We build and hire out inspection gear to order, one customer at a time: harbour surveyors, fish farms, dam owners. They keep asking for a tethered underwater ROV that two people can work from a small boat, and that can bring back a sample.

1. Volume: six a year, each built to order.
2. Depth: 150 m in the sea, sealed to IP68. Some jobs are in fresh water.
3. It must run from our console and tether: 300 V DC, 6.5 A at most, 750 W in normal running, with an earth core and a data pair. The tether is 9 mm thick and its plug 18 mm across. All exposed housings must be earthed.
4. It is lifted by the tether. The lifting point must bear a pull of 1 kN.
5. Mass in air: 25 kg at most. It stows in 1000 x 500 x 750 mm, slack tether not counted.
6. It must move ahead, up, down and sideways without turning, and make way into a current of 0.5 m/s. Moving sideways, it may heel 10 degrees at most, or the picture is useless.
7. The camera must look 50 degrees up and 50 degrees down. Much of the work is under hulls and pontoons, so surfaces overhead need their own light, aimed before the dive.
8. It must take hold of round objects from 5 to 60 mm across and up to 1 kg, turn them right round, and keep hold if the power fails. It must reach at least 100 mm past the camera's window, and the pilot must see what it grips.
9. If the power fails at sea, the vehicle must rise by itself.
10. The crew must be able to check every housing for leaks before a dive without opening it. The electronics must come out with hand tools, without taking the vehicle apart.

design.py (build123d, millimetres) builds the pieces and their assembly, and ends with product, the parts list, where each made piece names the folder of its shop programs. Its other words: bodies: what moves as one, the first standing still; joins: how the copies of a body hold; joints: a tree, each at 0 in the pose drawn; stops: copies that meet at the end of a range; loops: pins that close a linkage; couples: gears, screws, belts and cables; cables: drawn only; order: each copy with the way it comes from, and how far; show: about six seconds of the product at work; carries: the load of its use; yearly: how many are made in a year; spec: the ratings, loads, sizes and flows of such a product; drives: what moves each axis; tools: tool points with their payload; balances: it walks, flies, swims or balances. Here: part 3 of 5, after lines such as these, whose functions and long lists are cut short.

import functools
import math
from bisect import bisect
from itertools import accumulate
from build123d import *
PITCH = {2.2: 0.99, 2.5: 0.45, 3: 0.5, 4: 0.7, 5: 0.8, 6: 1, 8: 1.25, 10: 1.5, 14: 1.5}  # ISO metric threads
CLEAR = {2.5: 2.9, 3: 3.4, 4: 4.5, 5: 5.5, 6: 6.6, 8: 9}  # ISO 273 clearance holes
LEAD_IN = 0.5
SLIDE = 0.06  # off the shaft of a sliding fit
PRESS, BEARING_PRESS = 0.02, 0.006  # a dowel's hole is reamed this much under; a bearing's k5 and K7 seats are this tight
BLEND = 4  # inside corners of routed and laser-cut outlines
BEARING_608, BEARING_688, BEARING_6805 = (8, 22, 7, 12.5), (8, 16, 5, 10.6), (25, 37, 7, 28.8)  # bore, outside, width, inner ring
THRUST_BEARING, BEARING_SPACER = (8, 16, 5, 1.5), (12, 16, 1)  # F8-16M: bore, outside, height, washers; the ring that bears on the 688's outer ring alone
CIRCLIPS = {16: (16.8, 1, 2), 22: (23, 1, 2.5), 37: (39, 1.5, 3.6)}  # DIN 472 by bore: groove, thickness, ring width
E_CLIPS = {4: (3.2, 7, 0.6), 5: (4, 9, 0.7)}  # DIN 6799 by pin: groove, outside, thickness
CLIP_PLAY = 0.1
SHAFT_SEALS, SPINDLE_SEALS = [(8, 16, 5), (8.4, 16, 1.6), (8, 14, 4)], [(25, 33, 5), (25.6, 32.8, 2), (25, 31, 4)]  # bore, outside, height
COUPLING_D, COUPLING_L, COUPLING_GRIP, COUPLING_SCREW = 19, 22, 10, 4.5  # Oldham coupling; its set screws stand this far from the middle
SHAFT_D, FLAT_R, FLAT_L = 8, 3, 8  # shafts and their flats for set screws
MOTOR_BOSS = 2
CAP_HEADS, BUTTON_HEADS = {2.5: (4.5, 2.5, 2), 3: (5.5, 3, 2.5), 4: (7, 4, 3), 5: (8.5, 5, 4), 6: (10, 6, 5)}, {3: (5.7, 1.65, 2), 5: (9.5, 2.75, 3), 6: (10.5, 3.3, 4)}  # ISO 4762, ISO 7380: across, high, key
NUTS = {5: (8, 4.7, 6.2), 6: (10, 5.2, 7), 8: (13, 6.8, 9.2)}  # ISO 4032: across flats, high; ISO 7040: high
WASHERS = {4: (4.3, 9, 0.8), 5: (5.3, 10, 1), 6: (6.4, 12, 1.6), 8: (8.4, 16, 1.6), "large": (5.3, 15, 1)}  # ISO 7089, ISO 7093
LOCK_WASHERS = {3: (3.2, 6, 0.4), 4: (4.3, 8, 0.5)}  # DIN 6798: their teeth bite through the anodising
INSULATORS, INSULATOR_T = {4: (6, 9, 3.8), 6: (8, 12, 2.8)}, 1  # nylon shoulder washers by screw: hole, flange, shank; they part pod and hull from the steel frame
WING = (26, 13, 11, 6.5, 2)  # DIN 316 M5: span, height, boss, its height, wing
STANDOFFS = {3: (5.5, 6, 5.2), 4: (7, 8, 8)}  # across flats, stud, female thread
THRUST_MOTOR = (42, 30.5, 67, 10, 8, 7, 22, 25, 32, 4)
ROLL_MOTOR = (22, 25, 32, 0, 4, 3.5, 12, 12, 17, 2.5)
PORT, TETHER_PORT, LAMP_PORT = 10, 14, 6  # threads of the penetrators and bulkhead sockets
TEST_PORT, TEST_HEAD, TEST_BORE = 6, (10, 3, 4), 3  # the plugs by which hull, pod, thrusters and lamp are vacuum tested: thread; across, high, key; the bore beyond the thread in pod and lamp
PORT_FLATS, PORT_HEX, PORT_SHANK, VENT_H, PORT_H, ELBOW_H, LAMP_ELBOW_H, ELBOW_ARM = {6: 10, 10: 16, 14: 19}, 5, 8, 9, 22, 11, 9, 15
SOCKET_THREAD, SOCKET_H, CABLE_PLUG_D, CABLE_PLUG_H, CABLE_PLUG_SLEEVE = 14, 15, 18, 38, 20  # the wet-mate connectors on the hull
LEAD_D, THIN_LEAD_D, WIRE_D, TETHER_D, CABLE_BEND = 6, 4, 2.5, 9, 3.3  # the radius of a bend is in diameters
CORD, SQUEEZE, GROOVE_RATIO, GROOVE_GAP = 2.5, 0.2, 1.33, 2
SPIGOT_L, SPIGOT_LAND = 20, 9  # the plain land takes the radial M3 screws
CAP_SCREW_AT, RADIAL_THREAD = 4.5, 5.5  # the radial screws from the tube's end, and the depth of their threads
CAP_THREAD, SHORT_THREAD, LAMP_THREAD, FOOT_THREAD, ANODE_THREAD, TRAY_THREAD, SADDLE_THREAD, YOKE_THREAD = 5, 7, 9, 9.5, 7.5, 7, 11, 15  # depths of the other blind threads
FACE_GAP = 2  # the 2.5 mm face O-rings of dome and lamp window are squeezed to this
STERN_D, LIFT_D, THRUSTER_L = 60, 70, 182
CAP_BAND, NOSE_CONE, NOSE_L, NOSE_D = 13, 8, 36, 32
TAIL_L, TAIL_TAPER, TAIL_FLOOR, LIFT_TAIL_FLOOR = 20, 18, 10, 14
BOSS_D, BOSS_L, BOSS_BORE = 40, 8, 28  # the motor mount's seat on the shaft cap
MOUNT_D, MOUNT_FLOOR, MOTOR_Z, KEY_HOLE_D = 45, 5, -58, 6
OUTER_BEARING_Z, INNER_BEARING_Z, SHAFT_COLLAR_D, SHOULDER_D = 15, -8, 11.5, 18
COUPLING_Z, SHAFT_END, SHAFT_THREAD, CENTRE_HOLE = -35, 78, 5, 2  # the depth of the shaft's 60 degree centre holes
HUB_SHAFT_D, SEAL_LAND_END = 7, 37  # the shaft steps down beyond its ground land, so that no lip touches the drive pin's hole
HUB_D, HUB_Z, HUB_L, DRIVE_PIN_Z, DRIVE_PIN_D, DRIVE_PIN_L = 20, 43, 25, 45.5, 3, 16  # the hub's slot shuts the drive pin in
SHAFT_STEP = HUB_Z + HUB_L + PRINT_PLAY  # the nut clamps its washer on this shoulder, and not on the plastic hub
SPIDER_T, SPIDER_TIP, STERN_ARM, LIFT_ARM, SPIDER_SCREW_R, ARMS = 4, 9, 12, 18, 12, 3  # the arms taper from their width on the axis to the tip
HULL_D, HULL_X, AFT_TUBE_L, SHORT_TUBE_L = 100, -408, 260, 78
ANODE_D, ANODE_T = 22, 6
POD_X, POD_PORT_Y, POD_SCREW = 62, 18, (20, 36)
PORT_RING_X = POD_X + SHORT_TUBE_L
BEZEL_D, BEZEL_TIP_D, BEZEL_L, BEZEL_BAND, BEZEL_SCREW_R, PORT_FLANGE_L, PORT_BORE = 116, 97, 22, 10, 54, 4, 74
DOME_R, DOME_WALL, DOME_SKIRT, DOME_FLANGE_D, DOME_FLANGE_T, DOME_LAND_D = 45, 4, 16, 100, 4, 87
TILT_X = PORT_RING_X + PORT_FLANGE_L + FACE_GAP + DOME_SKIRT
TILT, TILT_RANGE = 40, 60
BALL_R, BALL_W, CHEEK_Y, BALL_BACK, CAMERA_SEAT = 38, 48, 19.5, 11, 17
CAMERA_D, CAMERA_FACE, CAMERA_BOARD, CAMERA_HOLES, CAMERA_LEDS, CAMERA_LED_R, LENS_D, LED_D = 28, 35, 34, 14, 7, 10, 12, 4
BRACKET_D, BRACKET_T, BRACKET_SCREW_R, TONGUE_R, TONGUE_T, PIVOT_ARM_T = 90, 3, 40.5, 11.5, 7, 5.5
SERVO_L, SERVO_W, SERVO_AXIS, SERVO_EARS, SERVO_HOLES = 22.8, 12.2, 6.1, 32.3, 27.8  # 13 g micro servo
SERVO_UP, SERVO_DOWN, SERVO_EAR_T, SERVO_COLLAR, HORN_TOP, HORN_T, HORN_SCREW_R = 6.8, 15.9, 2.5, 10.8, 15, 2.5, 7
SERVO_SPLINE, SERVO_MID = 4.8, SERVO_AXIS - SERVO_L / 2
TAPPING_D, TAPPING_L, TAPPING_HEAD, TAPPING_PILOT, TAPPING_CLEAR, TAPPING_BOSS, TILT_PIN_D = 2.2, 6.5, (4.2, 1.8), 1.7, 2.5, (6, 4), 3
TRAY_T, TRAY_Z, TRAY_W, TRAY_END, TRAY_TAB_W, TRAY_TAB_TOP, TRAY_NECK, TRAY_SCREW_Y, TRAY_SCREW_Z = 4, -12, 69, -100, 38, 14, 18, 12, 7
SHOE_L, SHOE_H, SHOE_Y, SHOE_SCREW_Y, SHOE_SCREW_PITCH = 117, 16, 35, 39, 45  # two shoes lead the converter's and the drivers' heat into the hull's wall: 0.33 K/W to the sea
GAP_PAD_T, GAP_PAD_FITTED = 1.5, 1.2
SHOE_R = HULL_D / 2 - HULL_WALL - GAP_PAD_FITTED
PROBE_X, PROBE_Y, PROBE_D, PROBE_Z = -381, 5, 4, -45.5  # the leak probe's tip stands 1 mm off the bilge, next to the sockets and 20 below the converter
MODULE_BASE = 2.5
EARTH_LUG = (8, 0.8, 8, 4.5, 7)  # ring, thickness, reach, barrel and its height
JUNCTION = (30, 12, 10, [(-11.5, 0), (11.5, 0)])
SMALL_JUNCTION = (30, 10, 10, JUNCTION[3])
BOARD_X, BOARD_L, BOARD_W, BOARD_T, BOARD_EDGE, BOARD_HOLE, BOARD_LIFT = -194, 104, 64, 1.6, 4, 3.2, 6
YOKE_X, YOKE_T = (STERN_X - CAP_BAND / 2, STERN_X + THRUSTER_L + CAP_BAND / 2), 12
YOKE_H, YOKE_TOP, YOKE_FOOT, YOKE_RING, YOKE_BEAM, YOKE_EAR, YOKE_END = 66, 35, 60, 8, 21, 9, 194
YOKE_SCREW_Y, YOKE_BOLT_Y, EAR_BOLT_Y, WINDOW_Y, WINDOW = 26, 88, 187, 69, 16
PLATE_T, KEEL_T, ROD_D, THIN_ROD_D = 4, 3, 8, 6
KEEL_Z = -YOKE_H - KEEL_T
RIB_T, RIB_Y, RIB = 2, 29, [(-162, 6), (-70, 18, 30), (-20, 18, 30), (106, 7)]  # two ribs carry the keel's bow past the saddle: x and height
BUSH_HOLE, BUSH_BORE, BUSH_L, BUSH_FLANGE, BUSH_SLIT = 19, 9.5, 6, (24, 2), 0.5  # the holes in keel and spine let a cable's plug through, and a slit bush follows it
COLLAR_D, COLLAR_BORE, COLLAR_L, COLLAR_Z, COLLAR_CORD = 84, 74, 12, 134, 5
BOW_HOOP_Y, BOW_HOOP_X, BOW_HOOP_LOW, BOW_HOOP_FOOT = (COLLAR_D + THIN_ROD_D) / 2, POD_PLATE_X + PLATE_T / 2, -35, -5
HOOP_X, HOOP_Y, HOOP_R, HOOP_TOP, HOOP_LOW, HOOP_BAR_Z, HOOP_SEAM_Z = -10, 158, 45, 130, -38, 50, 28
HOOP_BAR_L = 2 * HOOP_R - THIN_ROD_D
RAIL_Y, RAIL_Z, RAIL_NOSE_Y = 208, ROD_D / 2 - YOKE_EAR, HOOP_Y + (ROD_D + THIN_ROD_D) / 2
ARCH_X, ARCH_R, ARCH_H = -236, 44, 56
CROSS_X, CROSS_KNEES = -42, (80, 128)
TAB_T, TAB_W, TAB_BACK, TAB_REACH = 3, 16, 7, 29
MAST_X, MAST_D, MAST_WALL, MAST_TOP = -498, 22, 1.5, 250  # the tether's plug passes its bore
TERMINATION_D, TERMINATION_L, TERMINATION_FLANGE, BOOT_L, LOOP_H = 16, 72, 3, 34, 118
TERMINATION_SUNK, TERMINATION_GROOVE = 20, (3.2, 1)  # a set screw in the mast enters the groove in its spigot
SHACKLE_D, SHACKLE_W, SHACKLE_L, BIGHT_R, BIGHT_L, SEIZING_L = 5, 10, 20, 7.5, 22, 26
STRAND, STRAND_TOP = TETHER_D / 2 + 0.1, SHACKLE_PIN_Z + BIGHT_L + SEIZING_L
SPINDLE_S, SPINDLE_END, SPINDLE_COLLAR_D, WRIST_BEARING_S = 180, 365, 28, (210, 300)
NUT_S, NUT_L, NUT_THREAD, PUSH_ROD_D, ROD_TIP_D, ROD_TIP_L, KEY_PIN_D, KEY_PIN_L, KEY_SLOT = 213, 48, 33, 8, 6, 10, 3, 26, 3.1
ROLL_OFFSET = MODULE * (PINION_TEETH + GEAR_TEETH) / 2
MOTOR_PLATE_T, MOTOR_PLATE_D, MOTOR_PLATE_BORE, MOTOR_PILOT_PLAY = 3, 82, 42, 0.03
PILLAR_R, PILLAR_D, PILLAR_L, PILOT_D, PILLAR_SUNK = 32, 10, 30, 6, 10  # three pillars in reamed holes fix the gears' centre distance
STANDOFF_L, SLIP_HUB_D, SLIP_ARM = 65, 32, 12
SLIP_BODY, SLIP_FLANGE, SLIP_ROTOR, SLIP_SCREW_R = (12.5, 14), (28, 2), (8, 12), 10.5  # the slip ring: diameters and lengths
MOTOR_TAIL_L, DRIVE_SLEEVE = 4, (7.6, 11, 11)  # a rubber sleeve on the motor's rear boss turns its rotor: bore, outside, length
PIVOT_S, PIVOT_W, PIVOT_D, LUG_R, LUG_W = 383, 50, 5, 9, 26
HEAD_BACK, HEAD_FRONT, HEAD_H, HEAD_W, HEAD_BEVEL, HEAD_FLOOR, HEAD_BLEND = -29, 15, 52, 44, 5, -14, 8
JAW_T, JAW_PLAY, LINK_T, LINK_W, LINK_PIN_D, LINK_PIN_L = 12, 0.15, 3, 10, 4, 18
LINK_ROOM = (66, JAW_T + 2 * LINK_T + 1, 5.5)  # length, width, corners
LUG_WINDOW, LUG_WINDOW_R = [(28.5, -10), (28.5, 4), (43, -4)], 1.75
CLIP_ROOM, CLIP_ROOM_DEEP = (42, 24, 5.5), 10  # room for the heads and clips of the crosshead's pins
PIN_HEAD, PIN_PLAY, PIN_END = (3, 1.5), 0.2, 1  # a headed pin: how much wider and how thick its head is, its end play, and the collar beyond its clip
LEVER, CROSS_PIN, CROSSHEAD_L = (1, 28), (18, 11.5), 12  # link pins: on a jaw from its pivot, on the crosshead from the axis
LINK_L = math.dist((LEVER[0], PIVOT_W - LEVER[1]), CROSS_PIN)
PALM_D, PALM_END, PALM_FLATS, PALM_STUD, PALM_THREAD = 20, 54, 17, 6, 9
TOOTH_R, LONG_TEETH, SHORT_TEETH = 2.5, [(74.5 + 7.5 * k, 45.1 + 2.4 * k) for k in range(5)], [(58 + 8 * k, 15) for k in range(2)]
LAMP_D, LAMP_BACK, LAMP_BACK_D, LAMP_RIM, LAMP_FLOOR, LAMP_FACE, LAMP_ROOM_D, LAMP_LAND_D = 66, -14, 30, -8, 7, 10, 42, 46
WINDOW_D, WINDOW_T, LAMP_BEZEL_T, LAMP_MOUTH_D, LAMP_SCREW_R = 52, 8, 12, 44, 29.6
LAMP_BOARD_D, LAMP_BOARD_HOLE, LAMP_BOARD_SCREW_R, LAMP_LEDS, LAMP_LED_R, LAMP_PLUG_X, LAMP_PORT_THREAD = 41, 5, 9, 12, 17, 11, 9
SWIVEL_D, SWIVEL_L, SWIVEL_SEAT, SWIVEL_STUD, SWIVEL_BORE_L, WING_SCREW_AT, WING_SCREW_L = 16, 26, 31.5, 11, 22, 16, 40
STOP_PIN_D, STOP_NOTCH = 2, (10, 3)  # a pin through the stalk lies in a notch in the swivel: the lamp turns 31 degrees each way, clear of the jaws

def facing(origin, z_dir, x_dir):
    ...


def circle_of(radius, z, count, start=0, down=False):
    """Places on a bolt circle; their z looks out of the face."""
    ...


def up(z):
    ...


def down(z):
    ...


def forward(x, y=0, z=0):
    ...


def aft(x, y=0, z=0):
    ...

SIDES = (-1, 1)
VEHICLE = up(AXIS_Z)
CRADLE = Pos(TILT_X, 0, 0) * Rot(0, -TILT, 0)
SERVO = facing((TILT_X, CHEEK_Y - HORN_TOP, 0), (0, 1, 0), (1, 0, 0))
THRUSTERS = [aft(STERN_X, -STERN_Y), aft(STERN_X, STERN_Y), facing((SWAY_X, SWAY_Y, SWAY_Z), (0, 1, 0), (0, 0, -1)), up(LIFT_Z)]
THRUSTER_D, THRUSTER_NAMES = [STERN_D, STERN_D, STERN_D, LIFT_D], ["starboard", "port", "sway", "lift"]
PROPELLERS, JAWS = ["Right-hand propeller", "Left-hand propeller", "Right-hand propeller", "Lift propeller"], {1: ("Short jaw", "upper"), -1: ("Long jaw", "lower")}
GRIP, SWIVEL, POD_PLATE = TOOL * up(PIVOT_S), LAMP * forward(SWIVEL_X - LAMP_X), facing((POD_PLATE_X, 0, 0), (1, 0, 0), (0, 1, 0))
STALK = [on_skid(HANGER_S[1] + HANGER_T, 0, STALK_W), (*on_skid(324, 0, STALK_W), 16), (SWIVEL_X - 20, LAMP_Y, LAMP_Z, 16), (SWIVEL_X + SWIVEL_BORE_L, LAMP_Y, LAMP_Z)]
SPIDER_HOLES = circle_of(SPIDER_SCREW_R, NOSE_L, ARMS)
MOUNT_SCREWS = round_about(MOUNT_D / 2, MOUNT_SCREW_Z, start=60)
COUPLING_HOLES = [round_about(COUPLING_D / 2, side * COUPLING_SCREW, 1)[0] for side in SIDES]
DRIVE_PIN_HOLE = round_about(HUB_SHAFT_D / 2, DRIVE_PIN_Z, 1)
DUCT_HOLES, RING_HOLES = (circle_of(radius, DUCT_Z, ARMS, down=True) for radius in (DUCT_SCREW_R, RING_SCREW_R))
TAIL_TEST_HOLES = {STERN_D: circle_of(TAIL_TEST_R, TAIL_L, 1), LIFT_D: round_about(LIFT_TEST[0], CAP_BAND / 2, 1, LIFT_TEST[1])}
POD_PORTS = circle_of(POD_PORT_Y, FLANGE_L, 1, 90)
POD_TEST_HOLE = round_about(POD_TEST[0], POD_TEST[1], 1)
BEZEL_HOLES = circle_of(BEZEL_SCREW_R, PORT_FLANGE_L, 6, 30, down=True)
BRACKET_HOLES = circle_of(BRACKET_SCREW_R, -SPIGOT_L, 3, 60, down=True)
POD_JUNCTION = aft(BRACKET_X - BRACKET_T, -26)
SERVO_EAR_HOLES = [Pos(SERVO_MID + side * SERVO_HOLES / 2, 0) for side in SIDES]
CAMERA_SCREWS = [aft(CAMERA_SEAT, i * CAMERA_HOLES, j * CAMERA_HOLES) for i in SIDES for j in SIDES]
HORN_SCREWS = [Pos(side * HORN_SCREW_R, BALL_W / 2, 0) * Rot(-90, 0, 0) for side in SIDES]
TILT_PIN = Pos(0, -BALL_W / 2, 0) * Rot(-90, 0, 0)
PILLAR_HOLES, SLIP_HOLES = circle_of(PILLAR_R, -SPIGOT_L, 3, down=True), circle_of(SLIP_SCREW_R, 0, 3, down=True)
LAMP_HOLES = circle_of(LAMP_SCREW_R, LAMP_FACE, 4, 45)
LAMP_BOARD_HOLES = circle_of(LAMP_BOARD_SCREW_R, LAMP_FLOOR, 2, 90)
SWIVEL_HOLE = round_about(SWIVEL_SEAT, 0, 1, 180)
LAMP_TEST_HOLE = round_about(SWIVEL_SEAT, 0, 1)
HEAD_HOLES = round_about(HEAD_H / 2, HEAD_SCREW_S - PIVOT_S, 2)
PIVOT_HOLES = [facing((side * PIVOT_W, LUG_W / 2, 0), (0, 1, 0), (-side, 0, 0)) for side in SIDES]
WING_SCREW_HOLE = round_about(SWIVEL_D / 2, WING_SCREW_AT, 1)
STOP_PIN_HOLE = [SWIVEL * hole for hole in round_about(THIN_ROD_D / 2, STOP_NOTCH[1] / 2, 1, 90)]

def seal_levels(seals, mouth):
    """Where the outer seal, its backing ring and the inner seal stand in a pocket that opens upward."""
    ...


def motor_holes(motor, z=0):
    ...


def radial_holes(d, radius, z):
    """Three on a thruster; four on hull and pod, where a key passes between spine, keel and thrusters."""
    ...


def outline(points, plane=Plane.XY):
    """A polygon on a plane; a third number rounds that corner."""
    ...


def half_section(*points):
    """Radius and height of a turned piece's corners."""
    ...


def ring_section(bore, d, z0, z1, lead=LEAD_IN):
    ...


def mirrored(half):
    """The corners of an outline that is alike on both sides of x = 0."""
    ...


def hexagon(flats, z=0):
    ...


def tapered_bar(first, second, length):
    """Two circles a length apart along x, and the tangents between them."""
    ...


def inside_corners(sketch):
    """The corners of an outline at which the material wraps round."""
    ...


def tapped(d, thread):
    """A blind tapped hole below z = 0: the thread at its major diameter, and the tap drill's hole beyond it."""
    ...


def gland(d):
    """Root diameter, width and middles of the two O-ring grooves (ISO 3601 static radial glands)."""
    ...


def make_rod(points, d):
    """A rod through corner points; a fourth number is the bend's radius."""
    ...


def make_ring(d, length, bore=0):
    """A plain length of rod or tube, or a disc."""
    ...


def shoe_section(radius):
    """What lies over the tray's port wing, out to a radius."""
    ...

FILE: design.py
def make_pillar():
    """It is pressed into the housing below z = 0, and its pilot enters the motor's plate."""
    r, tight, pilot, top = PILLAR_D / 2, (PILOT_D + PRESS) / 2, (PILOT_D - SLIDE) / 2, PILLAR_L + MOTOR_PLATE_T - 0.2
    with BuildPart() as pillar:
        revolve(half_section((0, -PILLAR_SUNK), (tight - 0.3, -PILLAR_SUNK), (tight, 1 - PILLAR_SUNK), (tight, 0), (r, 0), (r, PILLAR_L), (pilot, PILLAR_L), (pilot, top - 0.3), (pilot - 0.3, top), (0, top)), Axis.Z)
        with Locations(up(top)):
            add(tapped(4, FOOT_THREAD), mode=Mode.SUBTRACT)
    return pillar.part


def make_roll_motor_plate():
    """The grip motor's carrier turns in its bore."""
    with BuildPart() as plate:
        with BuildSketch():
            Circle(MOTOR_PLATE_D / 2)
            Circle(MOTOR_PLATE_BORE / 2, mode=Mode.SUBTRACT)
            with PolarLocations(PILLAR_R, 3):
                Circle(PILOT_D / 2, mode=Mode.SUBTRACT)
            with Locations((-ROLL_OFFSET, 0)):
                Circle((ROLL_MOTOR[7] + MOTOR_PILOT_PLAY) / 2, mode=Mode.SUBTRACT)
                with PolarLocations(ROLL_MOTOR[8] / 2, 4, 45):
                    Circle(CLEAR[ROLL_MOTOR[9]] / 2, mode=Mode.SUBTRACT)
        extrude(amount=MOTOR_PLATE_T)
    return plate.part


def make_slip_ring_plate():
    with BuildPart() as plate:
        with BuildSketch() as flat:
            Circle(SLIP_HUB_D / 2)
            with PolarLocations(0, 3):
                add(tapered_bar(SLIP_ARM, PILLAR_D, PILLAR_R))
            fillet(inside_corners(flat.sketch_local), BLEND)
            Circle(SLIP_ROTOR[0] / 2 + 1, mode=Mode.SUBTRACT)
            with PolarLocations(PILLAR_R, 3):
                Circle(CLEAR[4] / 2, mode=Mode.SUBTRACT)
        extrude(amount=MOTOR_PLATE_T)
        with Locations(*SLIP_HOLES):
            Hole(2.5 / 2)  # tapped M2.5
    return plate.part


# ---------------------------------------------------------------- Gripper
def head_profile():
    """The head from the side: x is up, z forward."""
    half = [(HEAD_H / 2, HEAD_BACK), (HEAD_H / 2, HEAD_FLOOR, HEAD_BLEND), (PIVOT_W + LUG_R, -LUG_R + 1, LUG_R - 1), (PIVOT_W + LUG_R, LUG_R - 1, LUG_R - 1), (HEAD_H / 2, HEAD_FRONT)]
    return outline(mirrored(half), Plane.XZ)


def lug_window(side):
    return outline([(side * x, z, LUG_WINDOW_R) for x, z in LUG_WINDOW[::side]], Plane.XZ)


def make_gripper_head():
    with BuildPart() as head:
        extrude(head_profile(), HEAD_W / 2, both=True)
        for side in SIDES:
            extrude(lug_window(side), HEAD_W / 2, both=True, mode=Mode.SUBTRACT)
        bevel, half = HEAD_BEVEL, HEAD_H / 2
        section = [(half - bevel, HEAD_W / 2), (half, HEAD_W / 2 - bevel), (half, LUG_W / 2), (2 * PIVOT_W, LUG_W / 2)]
        extrude(outline(mirrored(section + [(x, -y) for x, y in section[::-1]])), PIVOT_W, both=True, mode=Mode.INTERSECT)
        with BuildSketch(Plane.XY.offset(HEAD_FLOOR)):
            Rectangle(4 * PIVOT_W, JAW_T + 2 * JAW_PLAY)
            RectangleRounded(*LINK_ROOM)
        extrude(amount=PIVOT_W, mode=Mode.SUBTRACT)
        with BuildSketch(Plane.XY.offset(HEAD_FRONT)):
            RectangleRounded(*CLIP_ROOM)
        extrude(amount=-CLIP_ROOM_DEEP, mode=Mode.SUBTRACT)
        with Locations(down(HEAD_BACK)):
            CounterBoreHole(PUSH_ROD_D / 2 + 0.25, (BEARING_6805[0] + SLIDE) / 2, SPINDLE_END - PIVOT_S - HEAD_BACK)
        with Locations(*HEAD_HOLES):
            Hole(4 / 2, half)  # tapped M4
        with Locations(*PIVOT_HOLES):
            Hole(PIVOT_D / 2)
    return head.part


def make_jaw(corners, teeth):
    """x runs forward from the pivot, y toward the other jaw."""
    with BuildPart() as jaw:
        with BuildSketch():
            add(outline(corners))
            with Locations(*teeth):
                Circle(TOOTH_R, mode=Mode.SUBTRACT)
            Circle((PIVOT_D + 0.1) / 2, mode=Mode.SUBTRACT)
            with Locations(LEVER):
                Circle((LINK_PIN_D + 0.1) / 2, mode=Mode.SUBTRACT)
        extrude(amount=JAW_T / 2, both=True)
    return jaw.part

def make_link():
    with BuildPart() as link:
        with BuildSketch():
            with Locations((LINK_L / 2, 0)):
                SlotCenterToCenter(LINK_L, LINK_W)
            Circle((LINK_PIN_D - PRESS) / 2, mode=Mode.SUBTRACT)  # the jaw's pin is also shut in by the head's walls
            with Locations((LINK_L, 0)):
                Circle(LINK_PIN_D / 2, mode=Mode.SUBTRACT)
        extrude(amount=LINK_T)
    return link.part


def make_headed_pin(d, grip):
    """Its head bears on z = 0, and its groove takes a DIN 6799 clip."""
    (groove, _, thick), r, head = E_CLIPS[d], (d - SLIDE) / 2, (d + PIN_HEAD[0]) / 2
    near, far = -grip - PIN_PLAY, -grip - PIN_PLAY - thick - CLIP_PLAY
    with BuildPart() as pin:
        revolve(half_section((0, far - PIN_END), (r - 0.3, far - PIN_END), (r, far - PIN_END + 0.3), (r, far), (groove / 2, far), (groove / 2, near), (r, near), (r, 0),
                             (head, 0), (head, PIN_HEAD[1] - LEAD_IN), (head - LEAD_IN, PIN_HEAD[1]), (0, PIN_HEAD[1])), Axis.Z)
    return pin.part


def make_crosshead():
    with BuildPart() as crosshead:
        with BuildSketch():
            SlotCenterToCenter(2 * CROSS_PIN[1], CROSSHEAD_L)
            with Locations(*[(side * CROSS_PIN[1], 0) for side in SIDES]):
                Circle((LINK_PIN_D + 0.1) / 2, mode=Mode.SUBTRACT)
        extrude(amount=JAW_T / 2, both=True)
        with Locations(Rot(90, 0, 0)):
            Hole(PALM_STUD / 2 + 0.1)
    return crosshead.part


def make_palm():
    r, start = PALM_D / 2, CROSS_PIN[0] + CROSSHEAD_L / 2
    with BuildPart() as palm:
        revolve(half_section((0, start), (r - 1, start), (r, start + 1), (r, PALM_END, 3), (0, PALM_END)), Axis.Z)
        with Locations(down(start)):
            add(tapped(PALM_STUD, PALM_THREAD + 1), mode=Mode.SUBTRACT)
        with Locations(*[Rot(0, 0, angle) * Pos(PALM_FLATS / 2, 0, start) for angle in (0, 180)]):
            Box(r, PALM_D, FLAT_L, align=(Align.MIN, Align.CENTER, Align.MIN), mode=Mode.SUBTRACT)
    return palm.part


# ---------------------------------------------------------------- Lamp
def make_lamp_body():
    r, land = LAMP_D / 2, LAMP_FACE + FACE_GAP
    with BuildPart() as lamp:
        revolve(half_section((0, LAMP_BACK), (LAMP_BACK_D / 2, LAMP_BACK), (r, LAMP_RIM, 2), (r, LAMP_FACE), (LAMP_LAND_D / 2, LAMP_FACE), (LAMP_LAND_D / 2, land),
                             (LAMP_ROOM_D / 2, land), (LAMP_ROOM_D / 2, LAMP_FLOOR), (0, LAMP_FLOOR)), Axis.Z)
        Hole((LAMP_PORT - PITCH[LAMP_PORT]) / 2)
        with Locations(down(LAMP_BACK)):
            add(tapped(LAMP_PORT, LAMP_PORT_THREAD), mode=Mode.SUBTRACT)
        with Locations(*LAMP_HOLES):
            add(tapped(3, LAMP_THREAD), mode=Mode.SUBTRACT)
        with Locations(*LAMP_BOARD_HOLES):
            add(tapped(3, SHORT_THREAD), mode=Mode.SUBTRACT)
        with Locations(*SWIVEL_HOLE):
            Cylinder(SWIVEL_D / 2 + 1, r, align=(Align.CENTER, Align.CENTER, Align.MIN), mode=Mode.SUBTRACT)
            add(tapped(6, SWIVEL_STUD + 1), mode=Mode.SUBTRACT)
        with Locations(*LAMP_TEST_HOLE):  # its bore meets the lead's passage
            Cylinder(TEST_HEAD[0] / 2 + LEAD_IN, TEST_HEAD[1], align=(Align.CENTER, Align.CENTER, Align.MIN), mode=Mode.SUBTRACT)
            add(tapped(TEST_PORT, LAMP_PORT_THREAD), mode=Mode.SUBTRACT)
            Hole(TEST_BORE / 2, SWIVEL_SEAT)
    return lamp.part


def make_lamp_bezel():
    r, recess, lip, top = LAMP_D / 2, WINDOW_D / 2 + 0.2, LAMP_FACE + FACE_GAP + WINDOW_T, LAMP_FACE + LAMP_BEZEL_T
    with BuildPart() as bezel:
        revolve(half_section((recess + LEAD_IN, LAMP_FACE), (r, LAMP_FACE), (r, top - LEAD_IN), (r - LEAD_IN, top), (LAMP_MOUTH_D / 2 + 1, top), (LAMP_MOUTH_D / 2, top - 1),
                             (LAMP_MOUTH_D / 2, lip), (recess, lip), (recess, LAMP_FACE + LEAD_IN)), Axis.Z)
        with Locations(*LAMP_HOLES):
            Hole(CLEAR[3] / 2)
    return bezel.part


def make_lamp_board():
    with BuildPart() as board:
        with BuildSketch():
            Circle(LAMP_BOARD_D / 2)
            Circle(LAMP_BOARD_HOLE / 2, mode=Mode.SUBTRACT)
            with PolarLocations(LAMP_BOARD_SCREW_R, 2, 90):
                Circle(BOARD_HOLE / 2, mode=Mode.SUBTRACT)
        extrude(amount=BOARD_T)
    return board.part


def swivel_section():
    r, bore, stud, end = SWIVEL_D / 2, THIN_ROD_D / 2 + 0.05, 6 / 2, SWIVEL_L + SWIVEL_STUD
    return half_section((bore + LEAD_IN, 0), (r - 1, 0), (r, 1), (r, SWIVEL_L - LEAD_IN), (r - LEAD_IN, SWIVEL_L), (stud, SWIVEL_L), (stud, end - 0.7), (stud - 0.7, end), (0, end),
                        (0, SWIVEL_BORE_L), (bore, SWIVEL_BORE_L), (bore, LEAD_IN))


def make_swivel():
    with BuildPart() as swivel:
        revolve(swivel_section(), Axis.Z)
        with Locations(*WING_SCREW_HOLE):
            Hole(5 / 2, SWIVEL_D / 2)  # tapped M5
        Box(STOP_NOTCH[0], SWIVEL_D + 2, 2 * STOP_NOTCH[1], mode=Mode.SUBTRACT)
    return swivel.part


def make_lamp_stalk():
    with BuildPart() as stalk:
        add(make_rod(STALK, THIN_ROD_D))
        with Locations(*STOP_PIN_HOLE):
            Hole((STOP_PIN_D - PRESS) / 2, THIN_ROD_D + 1)
    return stalk.part


# ---------------------------------------------------------------- Bought parts
def shank(d, length):
    return [(0, -length), (0.38 * d, -length), (d / 2, 0.12 * d - length), (d / 2, 0)]


def make_cap_screw(d, length):
    across, high, key = CAP_HEADS[d]
    with BuildPart() as screw:
        revolve(half_section(*shank(d, length), (across / 2, 0), (across / 2, 0.9 * high), (0.45 * across, high), (0, high)), Axis.Z)
        extrude(hexagon(key, high), -0.55 * high, mode=Mode.SUBTRACT)
    return screw.part


def make_button_screw(d, length):
    across, high, key = BUTTON_HEADS[d]
    with BuildPart() as screw:
        revolve(half_section(*shank(d, length), (across / 2, 0), (across / 2, 0.15 * high), (0.42 * across, 0.65 * high, d / 2), (0.22 * across, high), (0, high)), Axis.Z)
        extrude(hexagon(key, high), -0.6 * high, mode=Mode.SUBTRACT)
    return screw.part


def make_set_screw(d, length):
    with BuildPart() as screw:
        revolve(half_section(*shank(d, length), (0, 0)), Axis.Z)
        extrude(hexagon(d / 2), -0.58 * d, mode=Mode.SUBTRACT)
    return screw.part


def make_tapping_screw(length):
    r, across, high = TAPPING_D / 2, *TAPPING_HEAD
    with BuildPart() as screw:
        revolve(half_section((0, -length), (0.2, -length), (r, 1.8 - length), (r, 0), (across / 2, 0), (across / 2, 0.55 * high), (across / 3, high), (0, high)), Axis.Z)
        with BuildSketch(Plane.XY.offset(high)):
            with PolarLocations(0, 2, angular_range=180):
                Rectangle(TAPPING_D, TAPPING_D / 4)
        extrude(amount=-high / 2, mode=Mode.SUBTRACT)
    return screw.part


def make_wing_screw():
    """DIN 316."""
    span, high, boss, boss_h, thick = WING
    with BuildPart() as screw:
        revolve(half_section(*shank(5, WING_SCREW_L), (boss / 2, 0), (0.4 * boss, boss_h), (0, boss_h)), Axis.Z)
        extrude(outline(mirrored([(boss / 3, 1), (span / 2, boss_h - 1, 3), (span / 2, high, 3), (boss / 2, high, 2), (boss / 4, boss_h - 1)]), Plane.XZ), thick / 2, both=True)
    return screw.part


def make_nut(d, locking=True):
    flats, high, locked = NUTS[d]
    with BuildPart() as nut:
        extrude(hexagon(flats), high)
        revolve(half_section((0, 0), (0.49 * flats, 0), (0.6 * flats, 0.13 * high), (0.6 * flats, 0.87 * high), (0.49 * flats, high), (0, high)), Axis.Z, mode=Mode.INTERSECT)
        if locking:
            revolve(half_section((0, high), (0.47 * flats, high), (0.4 * flats, locked), (0, locked)), Axis.Z)
        Hole(d / 2)
    return nut.part


def make_washer(sizes):
    bore, d, thick = sizes
    return make_ring(d, thick, bore)


def make_insulator(d):
    """A shoulder washer; its flange bears on z = 0."""
    (hole, flange, length), bore = INSULATORS[d], d / 2 + 0.1
    with BuildPart() as washer:
        revolve(half_section((bore, -length), (hole / 2 - 0.1, -length), (hole / 2 - 0.1, 0), (flange / 2, 0), (flange / 2, INSULATOR_T), (bore, INSULATOR_T)), Axis.Z)
    return washer.part


def make_dowel(d, length):
    with BuildPart() as pin:
        Cylinder(d / 2, length, align=(Align.CENTER, Align.CENTER, Align.MIN))
        chamfer(pin.edges().filter_by(GeomType.CIRCLE), d / 10)
    return pin.part


def make_standoff(d, length):
    flats, stud, female = STANDOFFS[d]
    undercut = 1.5 * PITCH[d]
    with BuildPart() as standoff:
        Cylinder(0.59 * flats, length, align=(Align.CENTER, Align.CENTER, Align.MIN))
        chamfer(standoff.edges().filter_by(GeomType.CIRCLE), 0.08 * flats)
        extrude(Rot(0, 0, 30) * hexagon(flats), length, mode=Mode.INTERSECT)
        with Locations(up(length)):
            Hole(d / 2, female)
        Cylinder(d / 2 - 0.65 * PITCH[d], undercut, align=(Align.CENTER, Align.CENTER, Align.MAX))
        with Locations(up(-undercut)):
            Cylinder(d / 2, stud - undercut, align=(Align.CENTER, Align.CENTER, Align.MAX))
        chamfer(standoff.edges().group_by(Axis.Z)[0], 0.6 * PITCH[d])
    return standoff.part


def make_o_ring(bore, cord):
    with BuildPart() as ring:
        Torus((bore + cord) / 2, cord / 2)
    return ring.part


def make_bearing_ring(sizes, outer):
    bore, d, width, middle = sizes
    with BuildPart() as ring:
        revolve(ring_section(*((middle + 0.2, d) if outer else (bore, middle)), 0, width, 0.3), Axis.Z)
    return ring.part


def make_thrust_washer(housing):
    """The shaft washer stands on z = 0, and its balls and their cage are drawn as one with it."""
    bore, d, high, thick = THRUST_BEARING
    with BuildPart() as washer:
        if housing:
            revolve(ring_section(bore + 0.2, d, high - thick, high, 0.2), Axis.Z)
        else:
            revolve(ring_section(bore, d - 0.2, 0, thick, 0.2), Axis.Z)
            revolve(ring_section(bore + 1, d - 1, thick, high - thick, 0.5), Axis.Z)
    return washer.part


def make_circlip(bore):
    groove, thick, width = CIRCLIPS[bore]
    with BuildPart() as clip:
        with BuildSketch():
            Circle(groove / 2)
            with Locations((0, -0.2 * width)):
                Circle(groove / 2 - 0.8 * width, mode=Mode.SUBTRACT)
            with Locations(*[(side * 1.8 * width, -math.sqrt((groove / 2 - width) ** 2 - (1.8 * width) ** 2)) for side in SIDES]):
                Circle(0.7 * width)
                Circle(0.35 * width, mode=Mode.SUBTRACT)
            Rectangle(2.4 * width, groove, align=(Align.CENTER, Align.MAX), mode=Mode.SUBTRACT)
        extrude(amount=thick)
    return clip.part


def make_e_clip(d):
    """Its mouth looks to +x."""
    groove, outside, thick = E_CLIPS[d]
    with BuildPart() as clip:
        with BuildSketch():
            Circle(outside / 2)
            Circle(groove / 2, mode=Mode.SUBTRACT)
            Rectangle(outside, 0.85 * groove, align=(Align.MIN, Align.CENTER), mode=Mode.SUBTRACT)
        extrude(amount=thick)
    return clip.part


def make_lip_seal(sizes):
    """The lips are at the top, toward the water; they are drawn free, wider than their gland."""
    r, width, high = sizes[0] / 2, (sizes[1] - sizes[0]) / 2, sizes[2]
    half = [(0.43, 0), (0.48, 0.06), (0.45, 0.4), (0.58, 0.82), (0.44, 1), (0.24, 1), (0.03, 0.55)]
    with BuildPart() as cup:
        revolve(half_section(*[(r + width * (0.5 + x), high * z) for x, z in mirrored(half)]), Axis.Z)
    return cup.part


def make_coupling():
    with BuildPart() as coupling:
        Cylinder(COUPLING_D / 2, COUPLING_L)
        chamfer(coupling.edges().filter_by(GeomType.CIRCLE), LEAD_IN)
        with Locations(up(COUPLING_L / 2), down(-COUPLING_L / 2)):
            Hole((SHAFT_D + PRESS) / 2, COUPLING_GRIP)
        with Locations(*COUPLING_HOLES):
            Hole(4 / 2, COUPLING_D / 2)
    return coupling.part


def make_gear_motor(motor, tail=0):
    """Its mounting face is at z = 0; tail is the diameter of its rear boss."""
    d, gearbox, can, encoder, shaft, _, _, boss, _, thread = motor
    with BuildPart() as case:
        revolve(half_section((0, -gearbox), (d / 2 - 0.5, -gearbox), (d / 2, 0.5 - gearbox), (d / 2, -0.5), (d / 2 - 0.5, 0), (boss / 2, 0), (boss / 2, MOTOR_BOSS), (0, MOTOR_BOSS)), Axis.Z)
        revolve(half_section((0, -gearbox), (d / 2 - 0.2, -gearbox), (d / 2 - 0.2, -gearbox - can, 1.5), (0, -gearbox - can)), Axis.Z)
        if encoder:
            with Locations(down(-gearbox - can)):
                Cylinder(d / 2 - 3, encoder, align=(Align.CENTER, Align.CENTER, Align.MIN))
        if tail:
            with Locations(down(-gearbox - can)):
                Cylinder(tail / 2, MOTOR_TAIL_L, align=(Align.CENTER, Align.CENTER, Align.MIN))
        with Locations(up(MOTOR_BOSS)):
            Hole(shaft / 2 + 0.05, MOTOR_BOSS + shaft)
        with Locations(*motor_holes(motor)):
            Hole(thread / 2, 2 * thread)
    return case.part


def make_motor_shaft(motor):
    shaft, flat, length = motor[4:7]
    with BuildPart() as output:
        revolve(half_section((0, -shaft), (shaft / 2, -shaft), (shaft / 2, length - 0.3), (shaft / 2 - 0.3, length), (0, length)), Axis.Z)
        with Locations((flat - shaft / 2, 0, MOTOR_BOSS + 1)):
            Box(shaft, shaft, length, align=(Align.MIN, Align.CENTER, Align.MIN), mode=Mode.SUBTRACT)
    return output.part


def make_slip_ring():
    """The stator; its flange bears on z = 0."""
    with BuildPart() as stator:
        for d, length in (SLIP_BODY, SLIP_FLANGE):
            Cylinder(d / 2, length, align=(Align.CENTER, Align.CENTER, Align.MAX))
        Hole(SLIP_ROTOR[0] / 2 + 0.05, SLIP_BODY[1] - 2)
        with Locations(*SLIP_HOLES):
            Hole(CLEAR[2.5] / 2)
    return stator.part


def make_slip_rotor():
    (d, length), inside = SLIP_ROTOR, SLIP_BODY[1] - 2
    with BuildPart() as rotor:
        revolve(half_section((0, -inside), (d / 2, -inside), (d / 2, length - LEAD_IN), (d / 2 - LEAD_IN, length), (0, length)), Axis.Z)
    return rotor.part


def make_test_plug():
    """It seals on the face z = 0."""
    across, high, key = TEST_HEAD
    with BuildPart() as plug:
        revolve(half_section(*shank(TEST_PORT, PORT_SHANK), (across / 2, 0), (across / 2, high - LEAD_IN), (across / 2 - LEAD_IN, high), (0, high)), Axis.Z)
        extrude(hexagon(key, high), -high, mode=Mode.SUBTRACT)
    return plug.part


def make_port_fitting(thread, high, lead=0):
    """A penetrator that is potted round its lead, a vent plug or a pressure sensor; it seals on the face z = 0."""
    flats = PORT_FLATS[thread]
    with BuildPart() as fitting:
        extrude(hexagon(flats), PORT_HEX)
        revolve(half_section(*shank(thread, PORT_SHANK), (0.4 * flats, 0), (0.4 * flats, high - 2), (0.4 * flats - 1, high), (0, high)), Axis.Z)
        if lead:
            Hole(lead / 2 + 0.1)
    return fitting.part


def make_bulkhead_socket(thread, lead):
    """It seals on the face z = 0, and its cores are potted in."""
    r = SOCKET_THREAD / 2
    with BuildPart() as socket:
        extrude(hexagon(PORT_FLATS[thread]), PORT_HEX)
        revolve(half_section(*shank(thread, PORT_SHANK), (r, 0), (r, SOCKET_H - 1), (r - 1, SOCKET_H), (0, SOCKET_H)), Axis.Z)
        Hole(lead / 2 + 0.1)
    return socket.part


def make_cable_plug(lead):
    """Moulded on its lead, with a locking sleeve; drawn on its socket."""
    r, thread, bore, mouth = CABLE_PLUG_D / 2, SOCKET_THREAD / 2, lead / 2 + 0.1, PORT_HEX + 2
    with BuildPart() as cable_plug:
        revolve(half_section((thread, mouth), (r - LEAD_IN, mouth), (r, mouth + LEAD_IN), (r, CABLE_PLUG_SLEEVE), (thread, CABLE_PLUG_SLEEVE + 1), (bore + 1.2, CABLE_PLUG_H), (bore, CABLE_PLUG_H),
                             (bore, SOCKET_H), (thread, SOCKET_H)), Axis.Z)
    return cable_plug.part


def make_elbow(thread, high, lead):
    """An elbow penetrator; its lead leaves along x."""
    with BuildPart() as elbow:
        extrude(hexagon(PORT_FLATS[thread]), PORT_HEX - 1)
        revolve(half_section(*shank(thread, PORT_SHANK), (lead / 2 + 2.5, 0), (lead / 2 + 2.5, high + lead / 2 + 3, 2), (0, high + lead / 2 + 3)), Axis.Z)
        with BuildSketch(Plane.YZ):
            with Locations((0, high)):
                Circle(lead / 2 + 1.5)
        extrude(amount=ELBOW_ARM)
        add(make_rod([(0, 0, -PORT_SHANK), (0, 0, high, CABLE_BEND * WIRE_D), (ELBOW_ARM, 0, high)], WIRE_D + 0.4), mode=Mode.SUBTRACT)
    return elbow.part


def make_cable_bush():
    """Drawn free, a little larger than its hole."""
    r, bore, (flange, thick) = BUSH_HOLE / 2 + 0.15, BUSH_BORE / 2, BUSH_FLANGE
    with BuildPart() as bush:
        revolve(half_section((bore, -thick, 1.5), (flange / 2, -thick, 0.8), (flange / 2, 0), (r, 0), (r, BUSH_L - LEAD_IN), (r - LEAD_IN, BUSH_L), (bore, BUSH_L, 0.8)), Axis.Z)
        Box(flange, BUSH_SLIT, 3 * BUSH_L, align=(Align.MIN, Align.CENTER, Align.CENTER), mode=Mode.SUBTRACT)
    return bush.part


def make_earth_lug():
    """A ring terminal whose barrel stands upright."""
    ring, thick, reach, barrel, high = EARTH_LUG
    with BuildPart() as lug:
        with BuildSketch():
            Circle(ring / 2)
            Rectangle(reach, barrel - 1, align=(Align.MAX, Align.CENTER))
            Circle(LOCK_WASHERS[4][0] / 2, mode=Mode.SUBTRACT)
        extrude(amount=thick)
        with Locations((-reach, 0, high)):
            Cylinder(barrel / 2, high, align=(Align.CENTER, Align.CENTER, Align.MAX))
            Hole(WIRE_D / 2, high / 2)
    return lug.part


def make_module(sizes):
    """A cased electronic unit with a foot at each end."""
    length, width, high, holes = sizes
    with BuildPart() as module:
        Box(length, width, MODULE_BASE, align=(Align.CENTER, Align.CENTER, Align.MIN))
        Box(2 * max(x for x, _ in holes) - 8, width, high, align=(Align.CENTER, Align.CENTER, Align.MIN))
        with Locations(*holes):
            Hole((TAPPING_CLEAR if sizes == SMALL_JUNCTION else CLEAR[3]) / 2)
    return module.part


def make_leak_probe():
    """The sensing tip is at the end of a stalk."""
    with BuildPart() as probe:
        add(make_module(JUNCTION))
        with Locations((-PROBE_Y, 0)):
            Cylinder(PROBE_D / 2, TRAY_Z - PROBE_Z, align=(Align.CENTER, Align.CENTER, Align.MIN))
    return probe.part


def make_gap_pad():
    """Stuck on its shoe, and drawn free."""
    with BuildPart() as pad:
        extrude(shoe_section(SHOE_R + GAP_PAD_T), SHOE_L / 2, both=True)
        extrude(shoe_section(SHOE_R), SHOE_L / 2, both=True, mode=Mode.SUBTRACT)
    return pad.part


def make_dome():
    inner, flange = DOME_R - DOME_WALL, DOME_FLANGE_D / 2
    with BuildPart() as dome:
        with BuildSketch(Plane.XZ):
            with BuildLine():
                Polyline((inner, DOME_SKIRT), (inner, 0), (flange, 0), (flange, DOME_FLANGE_T), (DOME_R, DOME_FLANGE_T), (DOME_R, DOME_SKIRT))
                CenterArc((0, DOME_SKIRT), DOME_R, 0, 90)
                CenterArc((0, DOME_SKIRT), inner, 0, 90)
                Line((0, DOME_SKIRT + inner), (0, DOME_SKIRT + DOME_R))
            make_face()
        revolve(axis=Axis.Z)
    return dome.part


def make_servo():
    with BuildPart() as servo:
        with Locations((SERVO_MID, 0, -SERVO_DOWN)):
            Box(SERVO_L, SERVO_W, SERVO_DOWN + SERVO_UP, align=(Align.CENTER, Align.CENTER, Align.MIN))
        with Locations((SERVO_MID, 0, 0)):
            Box(SERVO_EARS, SERVO_W, SERVO_EAR_T, align=(Align.CENTER, Align.CENTER, Align.MIN))
        Cylinder(SERVO_W / 2 - 0.3, SERVO_COLLAR, align=(Align.CENTER, Align.CENTER, Align.MIN))
        with Locations(up(SERVO_COLLAR)):
            Hole(SERVO_SPLINE / 2 + 0.05, SERVO_SPLINE)
        with Locations(*SERVO_EAR_HOLES):
            Hole(TAPPING_CLEAR / 2, SERVO_EAR_T)
    return servo.part


def make_servo_horn():
    with BuildPart() as horn:
        with BuildSketch(Plane.XY.offset(HORN_TOP)):
            SlotCenterToCenter(2 * HORN_SCREW_R, SERVO_SPLINE)
            Circle(SERVO_SPLINE / 2 + 1)
            with PolarLocations(HORN_SCREW_R, 2):
                Circle(TAPPING_D / 2, mode=Mode.SUBTRACT)
        extrude(amount=-HORN_T)
        with BuildSketch(Plane.XY.offset(HORN_TOP)):
            Circle(SERVO_SPLINE / 2)
        extrude(amount=SERVO_COLLAR - SERVO_SPLINE - HORN_TOP)
    return horn.part


def make_camera_leds():
    """The ring of LEDs; its board lies behind the camera's front."""
    with BuildPart() as ring:
        revolve(ring_section(2 * CAMERA_LED_R - LED_D - 1, 2 * CAMERA_LED_R + LED_D + 1, CAMERA_FACE - LED_D - 1, CAMERA_FACE - LED_D + 1, 0.2), Axis.Z)
        with Locations(*circle_of(CAMERA_LED_R, CAMERA_FACE - LED_D / 2 + 1, CAMERA_LEDS)):
            Cylinder(LED_D / 2, LED_D)
        fillet(ring.edges().group_by(Axis.Z)[-1], 0.3 * LED_D)
    return ring.part


def make_camera():
    """z is the way it looks, from the tilt axis."""
    with BuildPart() as camera:
        with BuildSketch(Plane.XY.offset(CAMERA_SEAT)):
            RectangleRounded(CAMERA_BOARD, CAMERA_BOARD, 2)
            with GridLocations(2 * CAMERA_HOLES, 2 * CAMERA_HOLES, 2, 2):
                Circle(TAPPING_CLEAR / 2, mode=Mode.SUBTRACT)
        extrude(amount=-BOARD_T)
        revolve(half_section((0, CAMERA_SEAT), (CAMERA_D / 2, CAMERA_SEAT), (CAMERA_D / 2, CAMERA_FACE - 1), (LENS_D / 2, CAMERA_FACE - 1), (LENS_D / 2, CAMERA_FACE + 2), (LENS_D / 2 - 1, CAMERA_FACE + 2),
                             (LENS_D / 2 - 2, CAMERA_FACE + 1), (0, CAMERA_FACE + 1)), Axis.Z)
        add(make_camera_leds(), mode=Mode.SUBTRACT)
    return camera.part


def make_termination():
    """Moulded on the tether."""
    r, spigot, (width, deep) = TERMINATION_D / 2, MAST_D / 2 - MAST_WALL - 0.05, TERMINATION_GROOVE
    low, high = ((side * width - TERMINATION_SUNK) / 2 for side in SIDES)
    with BuildPart() as termination:
        revolve(half_section((0, -TERMINATION_SUNK), (spigot - LEAD_IN, -TERMINATION_SUNK), (spigot, LEAD_IN - TERMINATION_SUNK), (spigot, low), (spigot - deep, low), (spigot - deep, high), (spigot, high), (spigot, 0),
                             (MAST_D / 2, 0), (MAST_D / 2, TERMINATION_FLANGE), (r, 2 * TERMINATION_FLANGE), (r, TERMINATION_L - 1), (r - 1, TERMINATION_L), (0, TERMINATION_L)), Axis.Z)
        Hole(TETHER_D / 2 + 0.1)
    return termination.part


def make_boot():
    with BuildPart() as boot:
        revolve(half_section((TETHER_D / 2 + 0.1, 0), (TERMINATION_D / 2 - 1, 0), (TETHER_D / 2 + 1.2, BOOT_L), (TETHER_D / 2 + 0.1, BOOT_L)), Axis.Z)
    return boot.part


def make_shackle():
    """A dee shackle; its pin lies along y through the origin."""
    leg, low = (SHACKLE_W + SHACKLE_D) / 2, -SHACKLE_L - SHACKLE_D
    with BuildPart() as shackle:
        add(make_rod([(0, -leg, -1), (0, -leg, low, leg), (0, leg, low, leg), (0, leg, -1)], SHACKLE_D))
        with Locations(*[Pos(0, side * (leg + 0.2), 0) * Rot(90, 0, 0) for side in SIDES]):
            Cylinder(SHACKLE_D, SHACKLE_D + 0.6)
        with Locations(Rot(90, 0, 0)):
            Hole(SHACKLE_D / 2)
    return shackle.part


def make_shackle_pin():
    end = SHACKLE_W / 2 + SHACKLE_D + 0.5
    with BuildPart() as pin:
        revolve(half_section((0, -end), (SHACKLE_D / 2, -end), (SHACKLE_D / 2, end), (0.8 * SHACKLE_D, end), (0.8 * SHACKLE_D, end + SHACKLE_D, 1.5), (0, end + SHACKLE_D)), Axis.Z)
    return pin.part


def make_tether_eye():
    """The moulded bight of the tether, round the shackle's pin."""
    half = [(STRAND, 0, BIGHT_L + SEIZING_L), (STRAND, 0, BIGHT_L - 4, 20), (BIGHT_R, 0, 4, 20), (BIGHT_R, 0, -BIGHT_R, BIGHT_R)]
    return make_rod(mirrored(half), TETHER_D)


def make_seizing():
    with BuildPart() as seizing:
        with BuildSketch():
            SlotCenterToCenter(2 * STRAND, TETHER_D + 2)
            SlotCenterToCenter(2 * STRAND, TETHER_D, mode=Mode.SUBTRACT)
        extrude(amount=SEIZING_L)
    return seizing.part


# ---------------------------------------------------------------- Assembly: where each copy stands, and the order in which it comes
# Screws that bond metal to metal go into bare threads with conductive paste: those of the earth lug and the anodes, and all that stand on serrated washers.
# Plain nuts and the other screws go on with threadlocker, except those that are set by hand on lamp, mast and trim weight. Seals and the lead screw are greased.
AT, BODIES, JOINS = {}, {"frame": []}, []
HERE = Location()
AHEAD, ASTERN, LEFT, RIGHT, ABOVE, BELOW = (1, 0, 0), (-1, 0, 0), (0, 1, 0), (0, -1, 0), (0, 0, 1), (0, 0, -1)
YOKED = [[f"Thruster {nose} cap-{k}" for k in (2, 3)] + ["Aft tube-1"] for nose in ("shaft", "tail")]


def last(name):
    return f"{name}-{len(AT[name])}"


def copies(name, piece):
    return [place * piece for place in AT[name]]


def spot(place):
    return [round(value, 3) for value in (VEHICLE * place).position]


def heading(place, way=ABOVE):
    return [round(value, 6) for value in ((place * Pos(*way)).position - place.position).normalized()]


def put(name, places, way=ABOVE, travel=30, body="frame", **joins):
    """Stands copies of a piece at places, and gives the steps that bring them in from way, in the piece's own coordinates."""
    steps = []
    for place in places:
        AT.setdefault(name, []).append(VEHICLE * place)
        BODIES.setdefault(body, []).append(last(name))
        JOINS.extend([last(name), other, kind] for kind, others in joins.items() for other in others)
        steps.append({"put": [last(name)], "from": heading(place, way), "travel": travel})
    return steps


def together(*steps):
    """The parts of one bought unit come in one step."""
    return [{**steps[0][0], "put": [copy for step in steps for one in step for copy in one["put"]]}]


def by_path(steps, place, *moves):
    """The same steps, by several straight moves from the piece's place outward."""
    return [{"put": step["put"], "path": [list((place * Pos(*move)).position - place.position) for move in moves]} for step in steps]


def group(name, steps, place, way, travel):
    return [{"group": name, "steps": steps}, {"put": [f"@{name}"], "from": heading(place, way), "travel": travel}]


def on(place, holes, lift=0):
    return [place * hole * up(lift) for hole in holes]


def screws(name, places, body="frame", **joins):
    return put(name, places, ABOVE, float(name.split("x")[-1]) + 8, body, **joins)


def bearing(size, place, way, travel, shaft, inner, outer="frame", **joins):
    """It is pressed on its shaft."""
    return together(put(f"Bearing {size} inner ring", [place], way, travel, inner, press=[last(shaft)]), put(f"Bearing {size} outer ring", [place], way, travel, outer, **joins))


def thrust_bearing(place):
    return together(put("Thrust bearing shaft washer", [place], ABOVE, 45, "lead screw", press=["Lead screw-1"]), put("Thrust bearing housing washer", [place], ABOVE, 45, "wrist"))


def gear_motor(name, place, rotor, body="frame"):
    return together(put(name, [place], BELOW, body=body), put(f"{name} shaft", [place], BELOW, body=rotor))


def double_seal(names, seals, place, mouth, travel, body="frame"):
    """The inner seal, the backing ring and the outer seal."""
    return [step for name, z in zip(names, seal_levels(seals, mouth)[::-1]) for step in put(name, [place * up(z)], travel=travel, body=body)]


def o_rings(place, d):
    return put(f"O-ring {gland(d)[0]:g}x{CORD}", [place * up(-z) for z in gland(d)[2]], BELOW, SPIGOT_L + BOSS_L)


def cap_screws(place, d):
    return screws("Button screw M3x6", on(place, radial_holes(d, d / 2, -CAP_SCREW_AT)))


def hull_screws(place):
    """One screw of each joint bonds the tube to its cap."""
    first, *rest = on(place, radial_holes(HULL_D, HULL_D / 2, -CAP_SCREW_AT))
    return put("Lock washer M3", [first]) + screws("Button screw M3x6", [first * up(LOCK_WASHERS[3][2]), *rest])


def e_clip(d, grip, pins, body):
    """On headed pins that stand at these places."""
    return put(f"E-clip {E_CLIPS[d][0]}", [pin * up(-grip - PIN_PLAY - E_CLIPS[d][2]) for pin in pins], ASTERN, 12, body)


def anode(place):
    return put("Anode", [place]) + screws("Button screw M5x12", [place * up(ANODE_T)])

def thruster_steps(k):
    place, d, name = THRUSTERS[k], THRUSTER_D[k], THRUSTER_NAMES[k]
    size, rotor, tail, coupling = "Lift" if d == LIFT_D else "Thruster", f"{name} propeller", place * down(-THRUSTER_L), place * up(COUPLING_Z)
    set_screws = on(coupling, COUPLING_HOLES, FLAT_R + 6 - COUPLING_D / 2)
    steps = put(f"{size} shaft cap", [place]) + o_rings(place, d)
    steps += group(f"{name} shaft", put("Propeller shaft", [place], body=rotor) + bearing(608, place * up(OUTER_BEARING_Z), ABOVE, 70, "Propeller shaft", rotor, press=[last(f"{size} shaft cap")])
                   + bearing(608, place * up(INNER_BEARING_Z), BELOW, 40, "Propeller shaft", rotor), place, BELOW, 115)
    steps += put("Circlip 22", [place * down(INNER_BEARING_Z)], travel=35)
    steps += double_seal(("Inner shaft seal", "Washer M8", "Shaft seal"), SHAFT_SEALS, place, NOSE_L, 60)
    steps += put("Coupling", [coupling], BELOW, body=rotor) + screws("Set screw M4x6", set_screws[1:], rotor)
    steps += group(f"{name} motor", put("Motor mount", [place]) + gear_motor("Thruster motor", place * up(MOTOR_Z), rotor)
                   + put("Cap screw M4x10", on(place, motor_holes(THRUST_MOTOR, MOTOR_Z + MOUNT_FLOOR)), travel=50), place, BELOW, 35)
    steps += screws("Button screw M3x8", on(place, MOUNT_SCREWS)) + put("Set screw M4x6", set_screws[:1], body=rotor)
    steps += put(f"{size} tube", [place * up(-THRUSTER_L)], BELOW, THRUSTER_L) + cap_screws(place, d)
    steps += group(f"{name} tail", put(f"{size} tail cap", [tail]) + o_rings(tail, d) + put("Test plug", on(tail, TAIL_TEST_HOLES[d])) + put("Penetrator", [tail * up(TAIL_L)]), tail, ABOVE, 30)
    steps += cap_screws(tail, d) + put(f"{size} spider", [place * up(NOSE_L)], travel=50) + screws("Button screw M3x8", on(place, SPIDER_HOLES, SPIDER_T))
    steps += put("Dowel 3x16", on(place, DRIVE_PIN_HOLE, -(HUB_SHAFT_D + DRIVE_PIN_L) / 2), body=rotor, press=[last("Propeller shaft")])
    steps += put(f"{size} duct", [place], travel=50) + screws("Button screw M3x8", on(place, RING_HOLES if d == LIFT_D else DUCT_HOLES, SPIDER_T))
    steps += put(PROPELLERS[k], [place], travel=45, body=rotor) + put("Large washer", [place * up(SHAFT_STEP)], body=rotor)
    steps += put("Locknut M5", [place * up(SHAFT_STEP + WASHERS["large"][2])], body=rotor)
    if d == LIFT_D:
        steps += put("Guard bar", [place], glue=["Lift duct-1"])
    return steps


def frame_steps():
    """TIG welded in a jig."""
    steps = put("Keel", [up(KEEL_Z)]) + put("Rib", [facing((0, side * RIB_Y + RIB_T / 2, -YOKE_H), RIGHT, AHEAD) for side in SIDES], LEFT, weld=["Keel-1"])
    steps += put("Pod plate", [POD_PLATE], LEFT, weld=["Keel-1"])
    steps += put("Bow hoop", [Pos(0, side * BOW_HOOP_Y) for side in SIDES], weld=["Keel-1", "Pod plate-1"])
    steps += put("Collar", [up(COLLAR_Z)], weld=["Bow hoop-1", "Bow hoop-2"])
    steps += put("Bow guard", [HERE], weld=["Keel-1"]) + put("Cross rod", [Pos(CROSS_X, 0)], BELOW, weld=["Keel-1"])
    for side in SIDES:
        hoop, rail = Pos(HOOP_X, side * HOOP_Y), up(RAIL_Z) * Rot(90 - 90 * side, 0, 0)
        steps += put("Side hoop", [hoop], (0, side, 0), weld=["Cross rod-1"])
        steps += put("Hoop bar", [hoop * forward(-HOOP_BAR_L / 2, 0, HOOP_BAR_Z)], LEFT, weld=[last("Side hoop")])
        steps += put("Side rail", [rail], LEFT, weld=[last("Side hoop")])
        steps += put("Arch", [Pos(ARCH_X, side * RAIL_Y, RAIL_Z + ROD_D / 2)], weld=[last("Side rail")])
        steps += put("Tab", [Pos(x, side * EAR_BOLT_Y, -YOKE_EAR - TAB_T) * Rot(0, 0, 90 * side) for x in YOKE_X], BELOW, weld=[last("Side rail")])
    return steps


def across(x, side):
    """The place of a clamp that lies across the vehicle, above (1) or below (-1) its split."""
    return facing((x - YOKE_T / 2, 0, 0), AHEAD, (0, side, 0))


def pod_steps():
    ring, cap, eye = forward(PORT_RING_X), aft(POD_X), CRADLE * forward(0)
    steps = put("Port ring", [ring]) + o_rings(ring, HULL_D)
    steps += group("tilt drive", put("Camera bracket", [Pos(TILT_X, 0)]) + together(put("Servo", [SERVO]), put("Servo horn", [SERVO * Rot(0, 0, -TILT)], body="camera"))
                   + screws("Tapping screw 2.2x9.5", on(SERVO, SERVO_EAR_HOLES, SERVO_EAR_T)) + put("Pod connector", [POD_JUNCTION])
                   + screws("Tapping screw 2.2x9.5", [POD_JUNCTION * Pos(x, y, MODULE_BASE) for x, y in JUNCTION[3]]), ring, BELOW, 70)
    steps += screws("Button screw M3x8", on(ring, BRACKET_HOLES, BRACKET_T))
    steps += group("camera", put("Camera cradle", [CRADLE], body="camera") + together(put("Camera", [eye], BELOW, 55, "camera"), put("Camera LEDs", [eye], body="camera"))
                   + put("Tapping screw 2.2x6.5", on(CRADLE, CAMERA_SCREWS, BOARD_T), travel=40, body="camera"), CRADLE, AHEAD, 60)
    steps += screws("Tapping screw 2.2x9.5", on(CRADLE, HORN_SCREWS), "camera") + put("Dowel 3x10", [CRADLE * TILT_PIN], BELOW, glue=["Camera bracket-1"])
    steps += put("O-ring 87x2.5", [ring * up(PORT_FLANGE_L + FACE_GAP / 2)], travel=70) + put("Dome", [ring * up(PORT_FLANGE_L + FACE_GAP)], travel=70) + put("Bezel", [ring], travel=70)
    steps += screws("Cap screw M3x10", on(ring, BEZEL_HOLES, PORT_FLANGE_L)) + put("Short tube", [forward(POD_X)], BELOW, SHORT_TUBE_L) + cap_screws(ring, HULL_D)
    steps += group("pod cap", put("Pod cap", [cap]) + o_rings(cap, HULL_D) + put("Elbow penetrator", [cap * POD_PORTS[0]]) + put("Test plug", on(cap, POD_TEST_HOLE)), cap, ABOVE, 30)
    return steps + cap_screws(cap, HULL_D)
